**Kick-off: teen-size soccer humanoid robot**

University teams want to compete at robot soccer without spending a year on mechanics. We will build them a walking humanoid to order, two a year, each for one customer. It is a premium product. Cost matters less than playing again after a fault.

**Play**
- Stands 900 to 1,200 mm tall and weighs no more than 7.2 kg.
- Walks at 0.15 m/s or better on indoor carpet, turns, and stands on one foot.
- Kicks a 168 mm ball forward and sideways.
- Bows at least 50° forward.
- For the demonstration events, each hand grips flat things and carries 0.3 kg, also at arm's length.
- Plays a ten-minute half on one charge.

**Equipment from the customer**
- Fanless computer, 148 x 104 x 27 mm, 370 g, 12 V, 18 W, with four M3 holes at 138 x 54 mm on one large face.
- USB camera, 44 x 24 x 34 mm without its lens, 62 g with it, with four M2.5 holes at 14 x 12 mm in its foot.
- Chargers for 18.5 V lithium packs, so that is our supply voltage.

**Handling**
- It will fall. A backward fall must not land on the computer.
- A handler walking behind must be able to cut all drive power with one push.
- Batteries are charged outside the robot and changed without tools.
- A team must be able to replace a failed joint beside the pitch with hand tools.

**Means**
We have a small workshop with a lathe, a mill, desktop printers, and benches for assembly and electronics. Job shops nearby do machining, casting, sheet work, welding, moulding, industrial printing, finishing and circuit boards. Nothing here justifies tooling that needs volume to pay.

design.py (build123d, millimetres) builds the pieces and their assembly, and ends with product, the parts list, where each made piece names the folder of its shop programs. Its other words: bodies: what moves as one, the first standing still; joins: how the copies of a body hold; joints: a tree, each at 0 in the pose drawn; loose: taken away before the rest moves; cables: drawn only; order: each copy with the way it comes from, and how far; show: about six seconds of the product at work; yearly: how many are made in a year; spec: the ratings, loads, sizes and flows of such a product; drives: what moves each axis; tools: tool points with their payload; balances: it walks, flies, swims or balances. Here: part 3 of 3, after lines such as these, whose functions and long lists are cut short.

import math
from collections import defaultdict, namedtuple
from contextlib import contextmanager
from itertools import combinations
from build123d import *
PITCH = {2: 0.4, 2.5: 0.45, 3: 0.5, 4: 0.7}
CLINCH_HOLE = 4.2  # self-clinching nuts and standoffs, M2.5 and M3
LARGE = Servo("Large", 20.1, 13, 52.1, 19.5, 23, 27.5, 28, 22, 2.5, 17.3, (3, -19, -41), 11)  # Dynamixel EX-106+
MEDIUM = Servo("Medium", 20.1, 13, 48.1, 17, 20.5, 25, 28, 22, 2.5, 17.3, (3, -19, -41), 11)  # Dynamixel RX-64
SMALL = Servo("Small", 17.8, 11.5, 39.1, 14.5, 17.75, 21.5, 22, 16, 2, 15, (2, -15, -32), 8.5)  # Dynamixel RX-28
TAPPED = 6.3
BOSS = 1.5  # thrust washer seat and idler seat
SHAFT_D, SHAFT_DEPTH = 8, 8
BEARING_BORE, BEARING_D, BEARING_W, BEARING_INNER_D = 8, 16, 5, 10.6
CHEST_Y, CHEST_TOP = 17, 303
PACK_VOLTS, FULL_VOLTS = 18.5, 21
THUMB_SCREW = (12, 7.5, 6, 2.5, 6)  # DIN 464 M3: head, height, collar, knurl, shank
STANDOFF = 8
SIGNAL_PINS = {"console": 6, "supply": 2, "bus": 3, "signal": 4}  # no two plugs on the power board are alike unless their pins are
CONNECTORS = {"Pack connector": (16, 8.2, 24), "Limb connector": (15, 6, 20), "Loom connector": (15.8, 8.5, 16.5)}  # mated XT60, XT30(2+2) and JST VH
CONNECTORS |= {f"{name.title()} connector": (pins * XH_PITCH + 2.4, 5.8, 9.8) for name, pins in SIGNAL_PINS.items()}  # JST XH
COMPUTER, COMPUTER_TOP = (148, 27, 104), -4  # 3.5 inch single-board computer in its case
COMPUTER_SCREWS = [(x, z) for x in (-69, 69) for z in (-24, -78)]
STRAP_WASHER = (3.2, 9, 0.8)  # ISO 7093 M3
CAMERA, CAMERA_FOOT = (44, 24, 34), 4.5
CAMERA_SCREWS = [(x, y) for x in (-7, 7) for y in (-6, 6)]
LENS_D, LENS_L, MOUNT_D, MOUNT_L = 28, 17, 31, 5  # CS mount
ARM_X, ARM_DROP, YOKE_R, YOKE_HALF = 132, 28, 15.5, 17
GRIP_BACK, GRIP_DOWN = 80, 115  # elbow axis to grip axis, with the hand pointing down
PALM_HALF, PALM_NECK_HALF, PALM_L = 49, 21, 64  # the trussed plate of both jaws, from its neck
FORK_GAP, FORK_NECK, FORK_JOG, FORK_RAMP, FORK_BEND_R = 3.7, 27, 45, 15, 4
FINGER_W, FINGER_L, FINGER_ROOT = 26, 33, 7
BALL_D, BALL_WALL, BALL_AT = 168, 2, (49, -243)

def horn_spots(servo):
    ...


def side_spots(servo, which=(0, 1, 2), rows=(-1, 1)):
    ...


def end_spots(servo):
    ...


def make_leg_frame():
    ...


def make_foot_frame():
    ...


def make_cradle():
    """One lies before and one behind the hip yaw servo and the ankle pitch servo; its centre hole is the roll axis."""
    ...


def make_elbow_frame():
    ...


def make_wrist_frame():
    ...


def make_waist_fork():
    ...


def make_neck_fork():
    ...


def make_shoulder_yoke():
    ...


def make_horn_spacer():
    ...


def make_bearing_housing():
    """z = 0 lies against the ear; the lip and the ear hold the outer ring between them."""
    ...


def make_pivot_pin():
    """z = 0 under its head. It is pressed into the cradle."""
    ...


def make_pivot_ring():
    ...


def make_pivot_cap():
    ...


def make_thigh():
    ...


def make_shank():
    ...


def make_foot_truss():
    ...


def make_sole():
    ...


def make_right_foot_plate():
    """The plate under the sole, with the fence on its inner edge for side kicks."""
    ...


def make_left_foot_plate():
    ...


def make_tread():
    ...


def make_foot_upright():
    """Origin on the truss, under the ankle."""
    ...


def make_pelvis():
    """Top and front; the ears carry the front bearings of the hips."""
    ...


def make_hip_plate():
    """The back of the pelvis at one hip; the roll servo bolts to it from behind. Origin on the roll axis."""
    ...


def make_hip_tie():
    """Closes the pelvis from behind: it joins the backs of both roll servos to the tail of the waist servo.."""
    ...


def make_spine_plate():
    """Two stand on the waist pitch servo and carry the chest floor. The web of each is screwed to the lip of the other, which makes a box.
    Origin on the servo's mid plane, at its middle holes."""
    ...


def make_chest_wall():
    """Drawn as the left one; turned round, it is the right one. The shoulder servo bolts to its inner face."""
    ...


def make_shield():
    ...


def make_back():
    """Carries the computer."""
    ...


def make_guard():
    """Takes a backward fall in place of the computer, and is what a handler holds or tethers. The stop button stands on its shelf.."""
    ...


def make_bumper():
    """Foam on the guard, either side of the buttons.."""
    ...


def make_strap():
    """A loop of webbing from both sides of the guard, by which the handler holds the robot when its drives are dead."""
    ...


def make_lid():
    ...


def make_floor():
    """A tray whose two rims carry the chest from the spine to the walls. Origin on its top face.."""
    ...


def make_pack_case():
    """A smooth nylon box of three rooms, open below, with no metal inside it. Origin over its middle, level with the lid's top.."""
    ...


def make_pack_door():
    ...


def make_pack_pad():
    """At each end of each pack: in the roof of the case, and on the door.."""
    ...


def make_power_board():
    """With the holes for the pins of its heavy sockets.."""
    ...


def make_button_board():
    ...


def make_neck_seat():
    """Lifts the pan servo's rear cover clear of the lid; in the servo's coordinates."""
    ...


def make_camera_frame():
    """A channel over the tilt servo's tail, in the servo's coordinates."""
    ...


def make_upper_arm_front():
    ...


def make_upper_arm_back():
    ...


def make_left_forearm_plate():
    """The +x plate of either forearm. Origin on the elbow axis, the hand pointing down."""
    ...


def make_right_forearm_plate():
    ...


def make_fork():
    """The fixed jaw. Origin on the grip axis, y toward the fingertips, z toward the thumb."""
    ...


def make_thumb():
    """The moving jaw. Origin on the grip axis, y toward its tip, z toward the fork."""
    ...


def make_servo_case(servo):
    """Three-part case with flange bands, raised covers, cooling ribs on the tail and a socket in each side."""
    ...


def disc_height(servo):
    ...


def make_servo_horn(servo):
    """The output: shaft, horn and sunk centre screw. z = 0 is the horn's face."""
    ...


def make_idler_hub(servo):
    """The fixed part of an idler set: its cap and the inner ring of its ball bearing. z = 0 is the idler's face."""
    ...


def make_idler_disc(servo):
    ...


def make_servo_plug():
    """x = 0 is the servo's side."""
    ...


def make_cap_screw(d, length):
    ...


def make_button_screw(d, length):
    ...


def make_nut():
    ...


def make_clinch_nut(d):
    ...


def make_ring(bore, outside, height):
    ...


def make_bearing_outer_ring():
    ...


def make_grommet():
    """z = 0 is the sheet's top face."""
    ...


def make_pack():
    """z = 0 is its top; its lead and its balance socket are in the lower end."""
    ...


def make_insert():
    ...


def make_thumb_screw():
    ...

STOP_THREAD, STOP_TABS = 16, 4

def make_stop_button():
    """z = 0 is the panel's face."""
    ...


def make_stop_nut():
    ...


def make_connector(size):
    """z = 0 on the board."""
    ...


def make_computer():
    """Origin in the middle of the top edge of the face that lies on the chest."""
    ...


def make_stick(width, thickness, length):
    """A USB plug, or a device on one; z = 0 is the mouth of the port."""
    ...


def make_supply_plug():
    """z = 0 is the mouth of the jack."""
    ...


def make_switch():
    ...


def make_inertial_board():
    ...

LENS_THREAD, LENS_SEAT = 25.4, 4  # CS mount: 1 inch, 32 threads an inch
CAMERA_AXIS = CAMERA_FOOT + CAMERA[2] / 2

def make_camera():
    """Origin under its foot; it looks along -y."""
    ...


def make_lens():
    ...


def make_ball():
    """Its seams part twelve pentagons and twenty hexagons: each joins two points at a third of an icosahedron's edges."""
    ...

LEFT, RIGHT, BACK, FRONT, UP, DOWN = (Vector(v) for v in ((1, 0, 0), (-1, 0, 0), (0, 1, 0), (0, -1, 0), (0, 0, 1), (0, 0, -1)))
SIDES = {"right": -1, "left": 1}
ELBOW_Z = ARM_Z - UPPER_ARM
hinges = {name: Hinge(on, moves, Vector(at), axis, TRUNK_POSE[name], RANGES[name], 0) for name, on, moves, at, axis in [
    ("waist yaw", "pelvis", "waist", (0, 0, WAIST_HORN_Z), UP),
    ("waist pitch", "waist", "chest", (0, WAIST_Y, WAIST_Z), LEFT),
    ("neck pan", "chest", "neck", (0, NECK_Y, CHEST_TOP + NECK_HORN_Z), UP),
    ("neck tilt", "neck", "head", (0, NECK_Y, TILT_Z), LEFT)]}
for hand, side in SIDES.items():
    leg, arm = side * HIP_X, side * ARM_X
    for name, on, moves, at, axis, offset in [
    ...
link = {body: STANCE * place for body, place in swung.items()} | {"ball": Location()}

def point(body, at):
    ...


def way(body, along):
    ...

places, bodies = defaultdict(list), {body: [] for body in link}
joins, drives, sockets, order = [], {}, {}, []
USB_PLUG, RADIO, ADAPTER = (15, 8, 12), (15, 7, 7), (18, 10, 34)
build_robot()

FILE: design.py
# ================================================================ cables

# Rails. Each pack feeds one rail of its own, and only their grounds are joined, so no pack can charge another.
#   right leg, left leg   18.5 V (21 V when full), 49 A at stall: pack, 12 AWG lead, XT60, two 1.4 milliohm MOSFETs (1.7 W together at stall)
#   trunk                 the same from the middle pack, 44 A at stall
#   12 V                  2 A: middle pack, resettable fuse, computer switch, converter, supply lead, computer
#   5 V                   0.5 A a port: the computer's USB, to camera, radio, bus adapter and button board, and on to the inertial board
# The stop button opens the gates' line of all three rails, and so does a broken wire; it cuts all 28 drives.
# The packs' plugs are pulled by hand under the chest, which leaves nothing live; the packs are charged and balanced outside the robot.
# Branches, each with a blade fuse behind the shield. Each lead has ground and supply of the gauge named, in thin-wall ETFE, and the RS-485 pair.
#   each hip              20 A, 16 AWG, XT30(2+2)   hip roll, hip yaw, hip pitch                          21 A at stall
#   each leg              30 A, 14 AWG, XT30(2+2)   upper knee, lower knee, ankle roll, ankle pitch       28 A
#   each arm              15 A, 18 AWG, XT30(2+2)   shoulder roll, arm twist, elbow, grip                 10.4 A
#   waist                 15 A, 18 AWG, XT30(2+2)   waist pitch, waist yaw                                14 A
#   shoulders and neck    10 A, 20 AWG, 3 x JST VH  each shoulder pitch; neck pan, neck tilt              9 A
# A blade fuse bears 110 % for good, and a stalled servo shuts itself off within seconds. Each servo holds its driver and position sensor.
# At each servo a short 22 AWG tail is spliced from the lead to the maker's plug, whose pins so carry that servo's current only.
# Every limb's harness lies outside the brackets and unplugs under the chest. The light leads are laid into the walls' notches before the pack case goes in.
# Signals
#   servo bus        computer, USB adapter, bus lead, power board, all branches
#   camera           USB lead behind the neck
#   inertial board   TTL lead to the button board, whose USB lead also carries the buttons and lamps
#   console          two wires to the stop button and two to the computer switch
#   charge           each servo reports its supply voltage on the bus, and so that of its pack
#
# Each lead hangs in a loop that gives it slack for its joints' ranges. Splices, ties and lengths of sleeving are left off
# A route: diameter, colour, first socket, last socket, and the points between, each on a link of the upright robot.
# For a limb, x runs outward.
TRUNK_ROUTES = [
    (6, "black", "right pack", "right inlet", ("chest", -44, 57, 162), ("chest", -46, 44, 154), ("chest", -48, 30, 157), ("chest", -49, 21, 169)),
    (6, "black", "left pack", "left inlet", ("chest", 43, 57, 161), ("chest", 44, 45, 154), ("chest", 46, 30, 157), ("chest", 48, 21, 169)),
    (6, "black", "trunk pack", "trunk inlet", ("chest", 10, 57, 148), ("chest", 36, 31, 131), ("chest", 47, -6, 146)),
    (4.5, "black", "waist loom", "waist pitch", ("chest", -40, -8, 168), ("chest", -19, -4, 146)),
    (4.5, "black", "waist pitch", "waist yaw", ("chest", -10, 6, 156), ("chest", -36, 18, 151), ("chest", -30, 50, 115), ("pelvis", -12, 68, 86),
     ("pelvis", -27, 53, 56), ("pelvis", -29, 36, 43)),
    (4, "red", "right shoulder loom", "right shoulder pitch", ("chest", -11, -12, 255), ("chest", -38, -16, 258)),
    (4, "red", "left shoulder loom", "left shoulder pitch", ("chest", 10, -5, 257), ("chest", 40, -17, 260)),
    (4, "black", "neck loom", "neck pan", ("chest", 0, 22, 271), ("chest", -1, 40, 289), ("chest", 0, 53, 302), ("chest", 12, 56, 321), ("chest", 29, 31, 326)),
    (3.5, "black", "neck pan", "neck tilt", ("chest", 35, 16, 322), ("chest", 21, 60, 320), ("chest", -22, 81, 310), ("chest", -48, 81, 321),
     ("chest", -38, 63, 358), ("chest", -21, 40, 386)),
    (4, "black", "camera", "camera port", ("head", -1, 12, 416), ("head", -4, 16, 394), ("chest", -24, 43, 389), ("chest", -39, 68, 357),
     ("chest", -50, 85, 323), ("chest", -37, 87, 311), ("chest", 3, 87, 326)),
    (3, "grey", "bus lead", "adapter port", ("chest", 15, 26, 238), ("chest", 43, 23, 218), ("chest", 66, 34, 215), ("chest", 73, 46, 199),
     ("chest", 75, 56, 161), ("chest", 67, 75, 145)),
    (3, "black", "supply lead", "supply port", ("chest", -29, -24, 239), ("chest", -56, -5, 217), ("chest", -69, 21, 218), ("chest", -69, 42, 213),
     ("chest", -72, 49, 172), ("chest", -67, 73, 159)),
    (3, "grey", "inertial board", "panel inertial", ("chest", -70, -23, 242), ("chest", -73, -1, 217), ("chest", -74, 32, 214), ("chest", -72, 49, 202),
     ("chest", -75, 68, 186), ("chest", -65, 99, 175), ("chest", -40, 106, 208)),
    (3, "black", "panel computer", "panel port", ("chest", 24, 107, 219), ("chest", 25, 117, 178), ("chest", 36, 100, 162)),
    (1.6, "red", "stop in pin", "stop in", ("chest", -61, -23, 235), ("chest", -72, -1, 214), ("chest", -72, 32, 211), ("chest", -74, 50, 195),
     ("chest", -72, 70, 184), ("chest", -71, 98, 184), ("chest", -38, 113, 195), ("chest", -11, 119, 213)),
    (1.6, "black", "stop out pin", "stop out", ("chest", -56, -19, 232), ("chest", -66, 2, 216), ("chest", -69, 31, 212), ("chest", -68, 53, 193),
     ("chest", -70, 72, 185), ("chest", -69, 96, 183), ("chest", -40, 117, 192), ("chest", -5, 121, 210)),
    (1.6, "red", "switch in pin", "switch in", ("chest", -56, -22, 236), ("chest", -70, -2, 219), ("chest", -72, 30, 217), ("chest", -69, 48, 192),
     ("chest", -72, 68, 188), ("chest", -71, 96, 188), ("chest", -48, 115, 208)),
    (1.6, "blue", "switch out pin", "switch out", ("chest", -55, -20, 235), ("chest", -69, 1, 217), ("chest", -68, 32, 214), ("chest", -68, 51, 198),
     ("chest", -69, 70, 188), ("chest", -74, 95, 185), ("chest", -48, 121, 207)),
]
LIMB_ROUTES = {
    "right": [
        (6, "blue", "arm loom", "shoulder roll", ("chest", 49, -16, 165), ("chest", 54, -3, 137), ("chest", 74, 16, 120), ("chest", 99, 38, 133),
         ("upper arm", 103, 58, 237), ("upper arm", 136, 61, 258), ("upper arm", 155, 45, 259), ("upper arm", 158, 23, 243)),
        (4.5, "black", "shoulder roll", "arm twist", ("upper arm", 161, 28, 205), ("upper arm", 147, 52, 199), ("upper arm", 112, 57, 219),
         ("upper arm", 90, 34, 223), ("upper arm", 90, 20, 205), ("upper arm", 106, 23, 179), ("upper arm", 100, 27, 150), ("upper arm", 101, 33, 130)),
        (4.5, "black", "arm twist", "elbow", ("upper arm", 96, 39, 95), ("elbow", 83, 42, 73), ("elbow", 91, 63, 57), ("elbow", 115, 80, 36),
         ("elbow", 130, 68, 14), ("elbow", 131, 46, 15)),
        (4.5, "black", "elbow", "grip", ("forearm", 129, 70, 45), ("forearm", 120, 101, 48), ("forearm", 114, 125, 30), ("forearm", 115, 116, 6),
         ("forearm", 125, 88, -4), ("forearm", 129, 80, -16)),
        (5, "blue", "hip loom", "hip yaw", ("chest", 42, 2, 162), ("chest", 27, 32, 128), ("pelvis", 30, 31, 102), ("pelvis", 67, 14, 93),
         ("pelvis", 103, -1, 78), ("pelvis", 127, -15, 43), ("pelvis", 123, -34, 13), ("hip", 101, -55, 3), ("hip", 82, -47, -6)),
        (5, "black", "hip yaw", "hip roll", ("hip", 88, -33, -6), ("hip", 115, -28, -12), ("pelvis", 139, 0, -23), ("pelvis", 142, 22, -14),
         ("pelvis", 109, 47, -4)),
        (5, "black", "hip roll", "hip pitch", ("pelvis", 97, 47, 2), ("pelvis", 125, 32, -43), ("pelvis", 120, 23, -69), ("pelvis", 104, 28, -82),
         ("swivel", 84, 64, -66), ("swivel", 62, 69, -84), ("swivel", 53, 44, -99)),
        (5.5, "blue", "leg loom", "upper knee", ("chest", 40, 19, 161), ("chest", 16, 48, 126), ("pelvis", 5, 100, 70), ("pelvis", 21, 129, 1),
         ("pelvis", 42, 102, -51), ("swivel", 55, 68, -99), ("thigh", 57, 16, -141), ("thigh", 48, 13, -194), ("thigh", 32, 37, -235), ("knee", 13, 36, -299),
         ("knee", -6, 6, -315), ("knee", -5, -33, -287), ("knee", 8, -49, -240), ("knee", 35, -39, -224)),
        (5.5, "black", "upper knee", "lower knee", ("knee", 57, -49, -227), ("knee", 43, -73, -259), ("knee", 13, -37, -311), ("knee", 19, -36, -345),
         ("knee", 40, -53, -361), ("knee", 73, -54, -361), ("knee", 91, -34, -342), ("shank", 103, 3, -338), ("shank", 86, 34, -348), ("shank", 58, 25, -351)),
        (5, "red", "lower knee", "ankle roll", ("shank", 51, -4, -352), ("shank", 57, 29, -369), ("shank", 81, 58, -367), ("shank", 111, 54, -393),
         ("shank", 121, 52, -433), ("foot", 101, 53, -445), ("foot", 79, 51, -461)),
        (5, "black", "ankle roll", "ankle pitch", ("foot", 90, 43, -462), ("foot", 100, 10, -464), ("ankle", 97, -30, -478), ("ankle", 94, -52, -501),
         ("ankle", 77, -62, -506), ("ankle", 57, -56, -496)),
    ],
    "left": [
        (6, "black", "arm loom", "shoulder roll", ("chest", 50, -5, 163), ("chest", 57, 17, 136), ("chest", 70, 67, 135), ("chest", 89, 76, 178),
         ("upper arm", 91, 42, 222)),
        (4.5, "black", "shoulder roll", "arm twist", ("upper arm", 102, 24, 204), ("upper arm", 108, 46, 183), ("upper arm", 151, 53, 169),
         ("upper arm", 166, 43, 141)),
        (4.5, "black", "arm twist", "elbow", ("upper arm", 174, 37, 101), ("elbow", 178, 46, 71), ("elbow", 158, 74, 40), ("elbow", 140, 69, 14),
         ("elbow", 134, 47, 13)),
        (4.5, "black", "elbow", "grip", ("elbow", 127, 21, 22), ("elbow", 125, -1, 35), ("forearm", 131, 66, 17)),
        (5, "black", "hip loom", "hip roll", ("chest", 41, 6, 163), ("chest", 24, 35, 127), ("pelvis", 22, 76, 96), ("pelvis", 48, 100, 57),
         ("pelvis", 91, 97, 33), ("pelvis", 92, 65, 24)),
        (5, "black", "hip roll", "hip yaw", ("pelvis", 100, 52, 13), ("hip", 115, 26, -14), ("hip", 111, -21, -10), ("hip", 92, -34, -1)),
        (5, "black", "hip yaw", "hip pitch", ("hip", 87, -35, -14), ("hip", 115, -21, -44), ("pelvis", 136, 17, -47), ("swivel", 105, 43, -87),
         ("swivel", 77, 40, -107), ("swivel", 61, 26, -100)),
        (5.5, "black", "leg loom", "upper knee", ("chest", 38, 20, 159), ("chest", 12, 52, 125), ("pelvis", 10, 112, 76), ("pelvis", 36, 155, 6),
         ("pelvis", 66, 129, -59), ("swivel", 60, 74, -109), ("thigh", 59, 32, -127), ("thigh", 62, 32, -177), ("thigh", 56, -14, -199)),
        (5.5, "black", "upper knee", "lower knee", ("knee", 65, -51, -227), ("knee", 78, -59, -257), ("knee", 106, -24, -342), ("knee", 98, -33, -378),
         ("knee", 57, -49, -373), ("knee", 22, -40, -330), ("knee", 17, -9, -299), ("knee", 27, 31, -296), ("shank", 44, 34, -346)),
        (5, "black", "lower knee", "ankle roll", ("shank", 57, -9, -360), ("shank", 55, 22, -380), ("shank", 62, 63, -372), ("shank", 70, 94, -397),
         ("shank", 74, 85, -433), ("foot", 75, 56, -456)),
        (5, "black", "ankle roll", "ankle pitch", ("foot", 90, 43, -461), ("foot", 99, 10, -464), ("ankle", 95, -28, -478), ("ankle", 95, -54, -502),
         ("ankle", 76, -64, -506), ("ankle", 56, -54, -493)),
    ],
}
SLEEVES = {"black": "black rubber", "blue": "#1f56b5 plastic", "red": "#b3261e plastic", "grey": "grey plastic"}
LEAD_APART = 3  # of the incoming and the outgoing lead from the middle of a servo plug

def cable(d, colour, first, last, *points, hand=None):
    """It leaves a socket straight. At a servo it starts from the splice, whose thin tail lets it leave aslant or flat."""
    own = lambda name: name if name in link or name in sockets else f"{hand} {name}"
    stops = [(own(body), Vector(SIDES.get(hand, 1) * x, y, z)) for body, x, y, z in points]
    plugs = [sockets[own(name)][1] * Pos(0, 0, apart * (own(name) in drives)) for name, apart in ((first, LEAD_APART), (last, -LEAD_APART))]
    stops = [(sockets[own(first)][0], plugs[0].position), *stops, (sockets[own(last)][0], plugs[1].position)]
    spots = [Vector(point(*stop)) for stop in stops]
    chords = [(b - a).normalized() for a, b in zip(spots, spots[1:])]
    between = [(a + b).normalized() for a, b in zip(chords, chords[1:])]
    ends = [2 * chords[k].dot(between[k]) * chords[k] - between[k] if own(name) in drives else sign * Vector(way(stops[k][0], Plane(plugs[k]).x_dir))
            for k, name, sign in ((0, first, 1), (-1, last, -1))]
    ways = [ends[0], *between, ends[1]]
    return {"d": d, "finish": SLEEVES[colour], "through": [[body, list(at), [round(v, 4) for v in along]] for (body, _), at, along in zip(stops, spots, ways)]}


cables = [cable(*route) for route in TRUNK_ROUTES] + [cable(*route, hand=hand) for hand, routes in LIMB_ROUTES.items() for route in routes]


def copies(piece, shape):
    return [at * shape for at in places[piece]]


if __name__ == "__main__":
    assembly = Compound(children=[
        *copies("Pelvis", make_pelvis()),  # Pelvis
        *copies("Hip plate", make_hip_plate()),  # Hip plate
        *copies("Hip tie", make_hip_tie()),  # Hip tie
        *copies("Cradle", make_cradle()),  # Cradle
        *copies("Leg frame", make_leg_frame()),  # Leg frame
        *copies("Thigh", make_thigh()),  # Thigh
        *copies("Shank", make_shank()),  # Shank
        *copies("Foot frame", make_foot_frame()),  # Foot frame
        *copies("Foot truss", make_foot_truss()),  # Foot truss
        *copies("Foot upright", make_foot_upright()),  # Foot upright
        *copies("Right foot plate", make_right_foot_plate()),  # Right foot plate
        *copies("Left foot plate", make_left_foot_plate()),  # Left foot plate
        *copies("Sole", make_sole()),  # Sole
        *copies("Tread", make_tread()),  # Tread
        *copies("Bearing housing", make_bearing_housing()),  # Bearing housing
        *copies("Pivot pin", make_pivot_pin()),  # Pivot pin
        *copies("Pivot ring", make_pivot_ring()),  # Pivot ring
        *copies("Pivot cap", make_pivot_cap()),  # Pivot cap
        *copies("Horn spacer", make_horn_spacer()),  # Horn spacer
        *copies("Waist fork", make_waist_fork()),  # Waist fork
        *copies("Spine plate", make_spine_plate()),  # Spine plate
        *copies("Floor", make_floor()),  # Floor
        *copies("Chest wall", make_chest_wall()),  # Chest wall
        *copies("Shield", make_shield()),  # Shield
        *copies("Back", make_back()),  # Back
        *copies("Lid", make_lid()),  # Lid
        *copies("Guard", make_guard()),  # Guard
        *copies("Bumper", make_bumper()),  # Bumper
        *copies("Strap", make_strap()),  # Strap
        *copies("Pack case", make_pack_case()),  # Pack case
        *copies("Pack door", make_pack_door()),  # Pack door
        *copies("Pack pad", make_pack_pad()),  # Pack pad
        *copies("Power board", make_power_board()),  # Power board
        *copies("Button board", make_button_board()),  # Button board
        *copies("Neck seat", make_neck_seat()),  # Neck seat
        *copies("Neck fork", make_neck_fork()),  # Neck fork
        *copies("Camera frame", make_camera_frame()),  # Camera frame
        *copies("Shoulder yoke", make_shoulder_yoke()),  # Shoulder yoke
        *copies("Upper arm front", make_upper_arm_front()),  # Upper arm front
        *copies("Upper arm back", make_upper_arm_back()),  # Upper arm back
        *copies("Elbow frame", make_elbow_frame()),  # Elbow frame
        *copies("Left forearm plate", make_left_forearm_plate()),  # Left forearm plate
        *copies("Right forearm plate", make_right_forearm_plate()),  # Right forearm plate
        *copies("Wrist frame", make_wrist_frame()),  # Wrist frame
        *copies("Fork", make_fork()),  # Fork
        *copies("Thumb", make_thumb()),  # Thumb
        *copies("Large servo", make_servo_case(LARGE)),  # Large servo
        *copies("Large horn", make_servo_horn(LARGE)),  # Large horn
        *copies("Medium servo", make_servo_case(MEDIUM)),  # Medium servo
        *copies("Medium horn", make_servo_horn(MEDIUM)),  # Medium horn
        *copies("Small servo", make_servo_case(SMALL)),  # Small servo
        *copies("Small horn", make_servo_horn(SMALL)),  # Small horn
        *copies("Idler hub", make_idler_hub(LARGE)),  # Idler hub
        *copies("Idler disc", make_idler_disc(LARGE)),  # Idler disc
        *copies("Small idler hub", make_idler_hub(SMALL)),  # Small idler hub
        *copies("Small idler disc", make_idler_disc(SMALL)),  # Small idler disc
        *copies("Bearing inner ring", make_ring(BEARING_BORE, BEARING_INNER_D, BEARING_W)),  # Bearing inner ring
        *copies("Bearing outer ring", make_bearing_outer_ring()),  # Bearing outer ring
        *copies("Servo plug", make_servo_plug()),  # Servo plug
        *copies("Camera", make_camera()),  # Camera
        *copies("Lens", make_lens()),  # Lens
        *copies("Computer", make_computer()),  # Computer
        *copies("Inertial board", make_inertial_board()),  # Inertial board
        *copies("Radio", make_stick(*RADIO)),  # Radio
        *copies("Bus adapter", make_stick(*ADAPTER)),  # Bus adapter
        *copies("USB plug", make_stick(*USB_PLUG)),  # USB plug
        *copies("Supply plug", make_supply_plug()),  # Supply plug
        *copies("Switch", make_switch()),  # Switch
        *copies("Battery pack", make_pack()),  # Battery pack
        *copies("Stop button", make_stop_button()),  # Stop button
        *copies("Stop nut", make_stop_nut()),  # Stop nut
        *copies("Pack connector", make_connector(CONNECTORS["Pack connector"])),  # Pack connector
        *copies("Limb connector", make_connector(CONNECTORS["Limb connector"])),  # Limb connector
        *copies("Loom connector", make_connector(CONNECTORS["Loom connector"])),  # Loom connector
        *copies("Signal connector", make_connector(CONNECTORS["Signal connector"])),  # Signal connector
        *copies("Console connector", make_connector(CONNECTORS["Console connector"])),  # Console connector
        *copies("Supply connector", make_connector(CONNECTORS["Supply connector"])),  # Supply connector
        *copies("Bus connector", make_connector(CONNECTORS["Bus connector"])),  # Bus connector
        *copies("Grommet", make_grommet()),  # Grommet
        *copies("Servo screw", make_cap_screw(2.5, 6)),  # Servo screw
        *copies("Long servo screw", make_cap_screw(2.5, 8)),  # Long servo screw
        *copies("Spacer screw", make_cap_screw(2.5, 12)),  # Spacer screw
        *copies("Small servo screw", make_cap_screw(2, 5)),  # Small servo screw
        *copies("Neck screw", make_cap_screw(2, 8)),  # Neck screw
        *copies("Idler screw", make_cap_screw(3, 8)),  # Idler screw
        *copies("Panel screw", make_button_screw(3, 6)),  # Panel screw
        *copies("Guard screw", make_button_screw(3, 8)),  # Guard screw
        *copies("Strap washer", make_ring(*STRAP_WASHER)),  # Strap washer
        *copies("Thumb screw", make_thumb_screw()),  # Thumb screw
        *copies("Insert", make_insert()),  # Insert
        *copies("Sole screw", make_button_screw(3, 10)),  # Sole screw
        *copies("Pivot screw", make_button_screw(4, 8)),  # Pivot screw
        *copies("Knee nut", make_nut()),  # Knee nut
        *copies("Clinch nut", make_clinch_nut(3)),  # Clinch nut
        *copies("Small clinch nut", make_clinch_nut(2.5)),  # Small clinch nut
        *copies("Standoff", make_ring(3, CLINCH_HOLE, STANDOFF)),  # Standoff
        *copies("Ball", make_ball()),  # Ball
    ])


# ================================================================ product

BRACKETS = ["Pelvis", "Hip plate", "Hip tie", "Cradle", "Leg frame", "Thigh", "Shank", "Foot frame", "Foot truss", "Foot upright", "Right foot plate", "Left foot plate",
            "Waist fork", "Spine plate", "Floor", "Chest wall", "Shield", "Back", "Lid", "Guard", "Pack door", "Neck seat", "Neck fork", "Camera frame", "Shoulder yoke",
            "Upper arm front", "Upper arm back", "Elbow frame", "Left forearm plate", "Right forearm plate", "Wrist frame", "Fork", "Thumb"]
HARD_BRACKETS = ["Foot truss", "Pack door", "Lid", "Neck seat", "Pelvis", "Waist fork", "Neck fork", "Shoulder yoke", "Left forearm plate", "Right forearm plate", "Thumb"]
# name, grams, stall torque in N m at 18.5 V, degrees a second without load
RATINGS = {LARGE: ("Dynamixel EX-106+ bus servo 18.5 V 7 A, 184:1 spur gearbox, magnetic encoder", 154, 10.4, 420),
           MEDIUM: ("Dynamixel RX-64 bus servo 18.5 V 2.6 A, 200:1 spur gearbox, potentiometer", 125, 6.3, 370),
           SMALL: ("Dynamixel RX-28 bus servo 18.5 V 1.9 A, 193:1 spur gearbox, potentiometer", 72, 2.7, 475)}
HORN_GRAMS = 8
LASTING = 0.2  # share of the stall torque that a servo bears for good; an estimate, as its maker states none


def made(name, material, finish):
    return {name: {"folder": name.lower().replace(" ", "_"), "material": material, "finish": finish}}


def unit(name, finish, grams, material="ABS", **more):
    return {"bought": name, "finish": finish, "material": material, "grams": grams, **more}


def tapped(d, start, end):
    return {"male": False, "d": d, "pitch": PITCH[d], "from": list(start), "to": list(end)}


def disc_threads(servo):
    return [tapped(servo.screw, (x, y, 0), (x, y, -disc_height(servo))) for x, y in horn_spots(servo)]


def servo_pieces(servo):
    name, grams, _, _ = RATINGS[servo]
    threads = [tapped(servo.screw, (x, y, z * servo.ledge), (x, y, z * (servo.ledge - TAPPED))) for x, y in side_spots(servo) + end_spots(servo) for z in (-1, 1)]
    threads.append(tapped(3, (0, 0, -servo.ledge - BOSS), (0, 0, SHAFT_DEPTH - servo.ledge - BOSS)))
    return {f"{servo.name} servo": unit(name, "black plastic", grams - HORN_GRAMS, "PA6-GF30", threads=threads),
            f"{servo.name} horn": unit(name, "aluminium", HORN_GRAMS, "aluminium 6061-T6", threads=disc_threads(servo))}


def idler_pieces(piece, name, servo):
    return {f"{piece} hub": unit(name, "steel", 2, "stainless steel 304"), f"{piece} disc": unit(name, "aluminium", 5, "aluminium 6061-T6", threads=disc_threads(servo))}


pieces = {}
for name in BRACKETS:
    pieces |= made(name, "aluminium 6061-T6" if name in HARD_BRACKETS else "aluminium 5052-H32", "aluminium")
for name in ("Bearing housing", "Horn spacer", "Pivot ring", "Pivot cap"):
    pieces |= made(name, "aluminium 6061-T6", "aluminium")
pieces |= made("Pivot pin", "stainless steel 303", "stainless steel") | made("Sole", "PP", "white plastic") | made("Tread", "foam", "black rubber") | made("Pack pad", "foam", "black rubber")
pieces |= made("Pack case", "PA12", "black plastic") | made("Bumper", "foam", "black rubber")
pieces |= made("Power board", "FR4", "green") | made("Button board", "FR4", "green")
pieces |= servo_pieces(LARGE) | servo_pieces(MEDIUM) | servo_pieces(SMALL)
pieces |= idler_pieces("Idler", "Robotis HN05-I101 idler set with ball bearing", LARGE) | idler_pieces("Small idler", "Robotis HN07-I101 idler set with ball bearing", SMALL)
pieces |= {  # the screws in servos and horns are set with medium threadlocker
    "Bearing inner ring": {"bought": "BEARING 688"},
    "Bearing outer ring": {"bought": "BEARING 688"},
    "Servo plug": unit("Molex 5264 keyed plug, 4 pins", "white plastic", 0.5, "PA6"),
    "Camera": unit("USB colour camera 640 x 480, 24 frames a second, 5 V 1 W, CS mount", "black plastic", 37, threads=[
        *[tapped(2.5, (x, y, 0), (x, y, TAPPED)) for x, y in CAMERA_SCREWS],
        {"male": False, "d": LENS_THREAD, "pitch": 0.794, "from": [0, -CAMERA[1] / 2 - MOUNT_L, CAMERA_AXIS], "to": [0, -CAMERA[1] / 2, CAMERA_AXIS]}]),
    "Lens": unit("wide-angle lens 4 mm, CS mount", "black plastic", 25, threads=[{"male": True, "d": LENS_THREAD, "pitch": 0.794, "from": [0, 0, 0], "to": [0, 0, -LENS_SEAT]}]),
    "Computer": unit("fanless computer 1.8 GHz 12 V 18 W", "black paint", 370, "aluminium 6063-T6",
                     threads=[tapped(3, (x, 0, z - COMPUTER_TOP), (x, 7, z - COMPUTER_TOP)) for x, z in COMPUTER_SCREWS]),
    "Inertial board": unit("nine-axis inertial sensor module 5 V, TTL serial", "red plastic", 6),
    "Radio": unit("USB 802.11a/b/g radio 5 V", "black plastic", 3),
    "Bus adapter": unit("USB to RS-485 adapter 5 V", "black plastic", 12),
    "USB plug": unit("USB plug", "black plastic", 3),
    "Supply plug": unit("DC barrel plug 5.5 x 2.1, 12 V 3 A", "black plastic", 3),
    "Switch": {"bought": "SWITCH rocker", "finish": "black plastic"},
    "Stop button": unit("emergency stop switch 16 mm, latching mushroom head, 1 NC contact 30 V 2 A", "red plastic", 14, "PA6",
                        threads=[{"male": True, "d": STOP_THREAD, "pitch": 1, "from": [0, 0, 0], "to": [0, 0, -10]}]),
    "Stop nut": unit("panel nut M16 x 1", "black plastic", 0.5, "PA6", threads=[{"male": False, "d": STOP_THREAD, "pitch": 1, "from": [0, 0, 0], "to": [0, 0, 3]}]),
    "Battery pack": unit("lithium-polymer pack 5S 18.5 V 2700 mAh 25 C with protection board, thermistor and balance socket", "#b8b8bc plastic", 295, "PVC"),
    "Pack connector": unit("XT60 keyed board socket with plug, 30 A, 60 A peak", "yellow plastic", 7, "PA6"),
    "Limb connector": unit("XT30(2+2) keyed board socket with plug, 15 A, 30 A peak, and two signal pins", "black plastic", 2.5, "PA6"),
    "Loom connector": unit("JST VH keyed header with plug, 10 A a pin", "white plastic", 2, "PA6"),
    **{f"{name.title()} connector": unit(f"JST XH keyed header with plug, {pins} pins, 3 A", "white plastic", pins / 4, "PA6") for name, pins in SIGNAL_PINS.items()},
    "Grommet": unit("split rubber grommet for a 14 mm hole", "black rubber", 0.6, "rubber EPDM"),
    "Servo screw": {"bought": "ISO4762 M2.5x6", "finish": "steel"},
    "Long servo screw": {"bought": "ISO4762 M2.5x8", "finish": "steel"},
    "Spacer screw": {"bought": "ISO4762 M2.5x12", "finish": "steel"},
    "Small servo screw": {"bought": "ISO4762 M2x5", "finish": "steel"},
    "Neck screw": {"bought": "ISO4762 M2x8", "finish": "steel"},
    "Idler screw": {"bought": "ISO4762 M3x8", "finish": "steel"},
    "Panel screw": {"bought": "ISO7380 M3x6", "finish": "steel"},
    "Guard screw": {"bought": "ISO7380 M3x8", "finish": "steel"},
    "Strap": unit("nylon webbing 20 x 1.5, cut to length, with melted holes", "black plastic", 15, "PA6"),
    "Strap washer": unit("large washer ISO 7093 M3", "steel", 0.4, "stainless steel 304"),
    "Thumb screw": unit("knurled thumb screw DIN 464 M3 x 6", "steel", 3.5, "stainless steel 303",
                        threads=[{"male": True, "d": 3, "pitch": PITCH[3], "from": [0, 0, 0], "to": [0, 0, -THUMB_SCREW[4]]}]),
    "Insert": {"bought": "INSERT M3x4"},
    "Sole screw": {"bought": "ISO7380 M3x10", "finish": "steel"},
    "Pivot screw": {"bought": "ISO7380 M4x8", "finish": "steel"},
    "Knee nut": {"bought": "ISO4032 M2.5"},
    "Clinch nut": {"bought": "CLINCH M3"},
    "Small clinch nut": {"bought": "CLINCH M2.5"},
    "Standoff": {"bought": "STANDOFF M3x8"},
    "Ball": unit("play ball, 168 across", "#c9a227 rubber", 200, "rubber", prop=True),
}

GRIP_POINT = Vector(0, GRIP_BACK - MEDIUM.tail + 10, ELBOW_Z - GRIP_DOWN - FORK_NECK - PALM_L - FINGER_L)

BALL_RUN, KICK_WAY = 600, FRONT.rotate(Axis.Z, 28)


def step(seconds, ball=None, right={}, left={}, **trunk):
    angles = {name.replace("_", " "): angle for name, angle in trunk.items()}
    angles |= {f"{hand} {name}": angle for hand, limb in (("right", right), ("left", left)) for name, angle in limb.items()}
    return {"move": {name: angle - hinges[name].angle for name, angle in angles.items()} | ({"ball": ball} if ball else {}), "seconds": seconds}


def leg(*angles):
    return dict(zip(("hip roll", "hip yaw", "hip pitch", "upper knee", "lower knee", "ankle pitch", "ankle roll"), angles))


def arm(*angles):
    return dict(zip(("shoulder pitch", "shoulder roll", "arm twist", "elbow", "grip"), angles))


STANDING = {hand: leg(*[hinges[f"{hand} {name}"].angle for name in leg(*range(7))]) for hand in SIDES}
show = [
    step(0.7, neck_pan=-60, neck_tilt=5, waist_yaw=-20, waist_pitch=8, right=arm(0, 40, 0, 50, 0), left=arm(0, 19, 7, 70, 0)),
    step(0.9, neck_pan=-10, neck_tilt=55, waist_yaw=25, waist_pitch=22, right=arm(25, 8, -30, 50, 0), left=arm(0, 85, 0, 10, 0)),
    step(0.3, right=leg(-15, 0, 22, 48, 8, 31, 0)),
    step(0.5, waist_pitch=26, right=leg(-15, -12, 19, 50, 10, 32, 0)),
    step(0.25, waist_yaw=28, waist_pitch=18, right=leg(-15, -22, 42, 50, 14, 22, 0)),
    step(0.35, 0.5 * BALL_RUN, waist_yaw=30, neck_tilt=40, right=leg(-13, -20, 58, 50, 10, 16, -1) | arm(20, 6, -40, 70, 0)),
    step(0.5, 0.85 * BALL_RUN, waist_pitch=22, neck_pan=0, neck_tilt=20, right=leg(-15, 0, 27, 48, 9, 30, 0)),
    step(0.4, BALL_RUN, right=STANDING["right"]),
    step(1.1, waist_yaw=8, waist_pitch=2, neck_tilt=-10, right=leg(-14, 11, 9, 30, -8, 14, -1) | arm(125, 30, 45, 35, 70),
         left=leg(14, 0, 27, 54, -3, 26, 1) | arm(125, 30, 45, 35, 70)),
    step(1.0, waist_yaw=0, waist_pitch=10, neck_tilt=25, right=STANDING["right"] | arm(10, 45, -14, 40, 0), left=STANDING["left"] | arm(10, 25, 7, 90, 0)),
]

product = {
    "name": "Teen-size soccer humanoid",
    "yearly": 2,
    "balances": True,
    "pieces": pieces,
    "bodies": bodies,
    "joins": joins,
    # The ranges are the controller's. Its program must also keep the limbs apart.
    "joints": [{"name": name, "type": "hinge", "on": h.on, "moves": h.moves, "at": point(h.on, h.at), "axis": way(h.on, h.axis),
                "range": [end - h.angle for end in h.range]} for name, h in hinges.items()]
    + [{"name": "ball", "type": "slide", "on": "pelvis", "moves": "ball", "at": [*BALL_AT, BALL_D / 2], "axis": [round(v, 6) for v in KICK_WAY], "range": [0, BALL_RUN], "loose": True}],
    # Waist pitch has least in reserve. With both arms out it needs 7.9 N m in a full bow, and with loaded hands 7.7 N m at 30 degrees;
    # a full bow with that load (11.3 N m) is beyond its one servo, so the controller bows no further than 30 degrees while it carries, unless the arms hang (6.8 N m).
    "drives": [{"joint": name, "by": [case, horn], "rated": round(LASTING * RATINGS[servo][2], 1), "peak": RATINGS[servo][2], "speed": RATINGS[servo][3], "brake": False}
               for name, (servo, case, horn, _, _) in drives.items()],
    "tools": [{"on": f"Fork-{k + 1}", "at": point(f"{hand} forearm", GRIP_POINT + (side * ARM_X, CHEST_Y, 0)), "payload_kg": 0.3} for k, (hand, side) in enumerate(SIDES.items())],
    "cables": cables,
    "order": order,
    "show": show,
    "spec": {"grams": 7200, "volts": PACK_VOLTS},
}
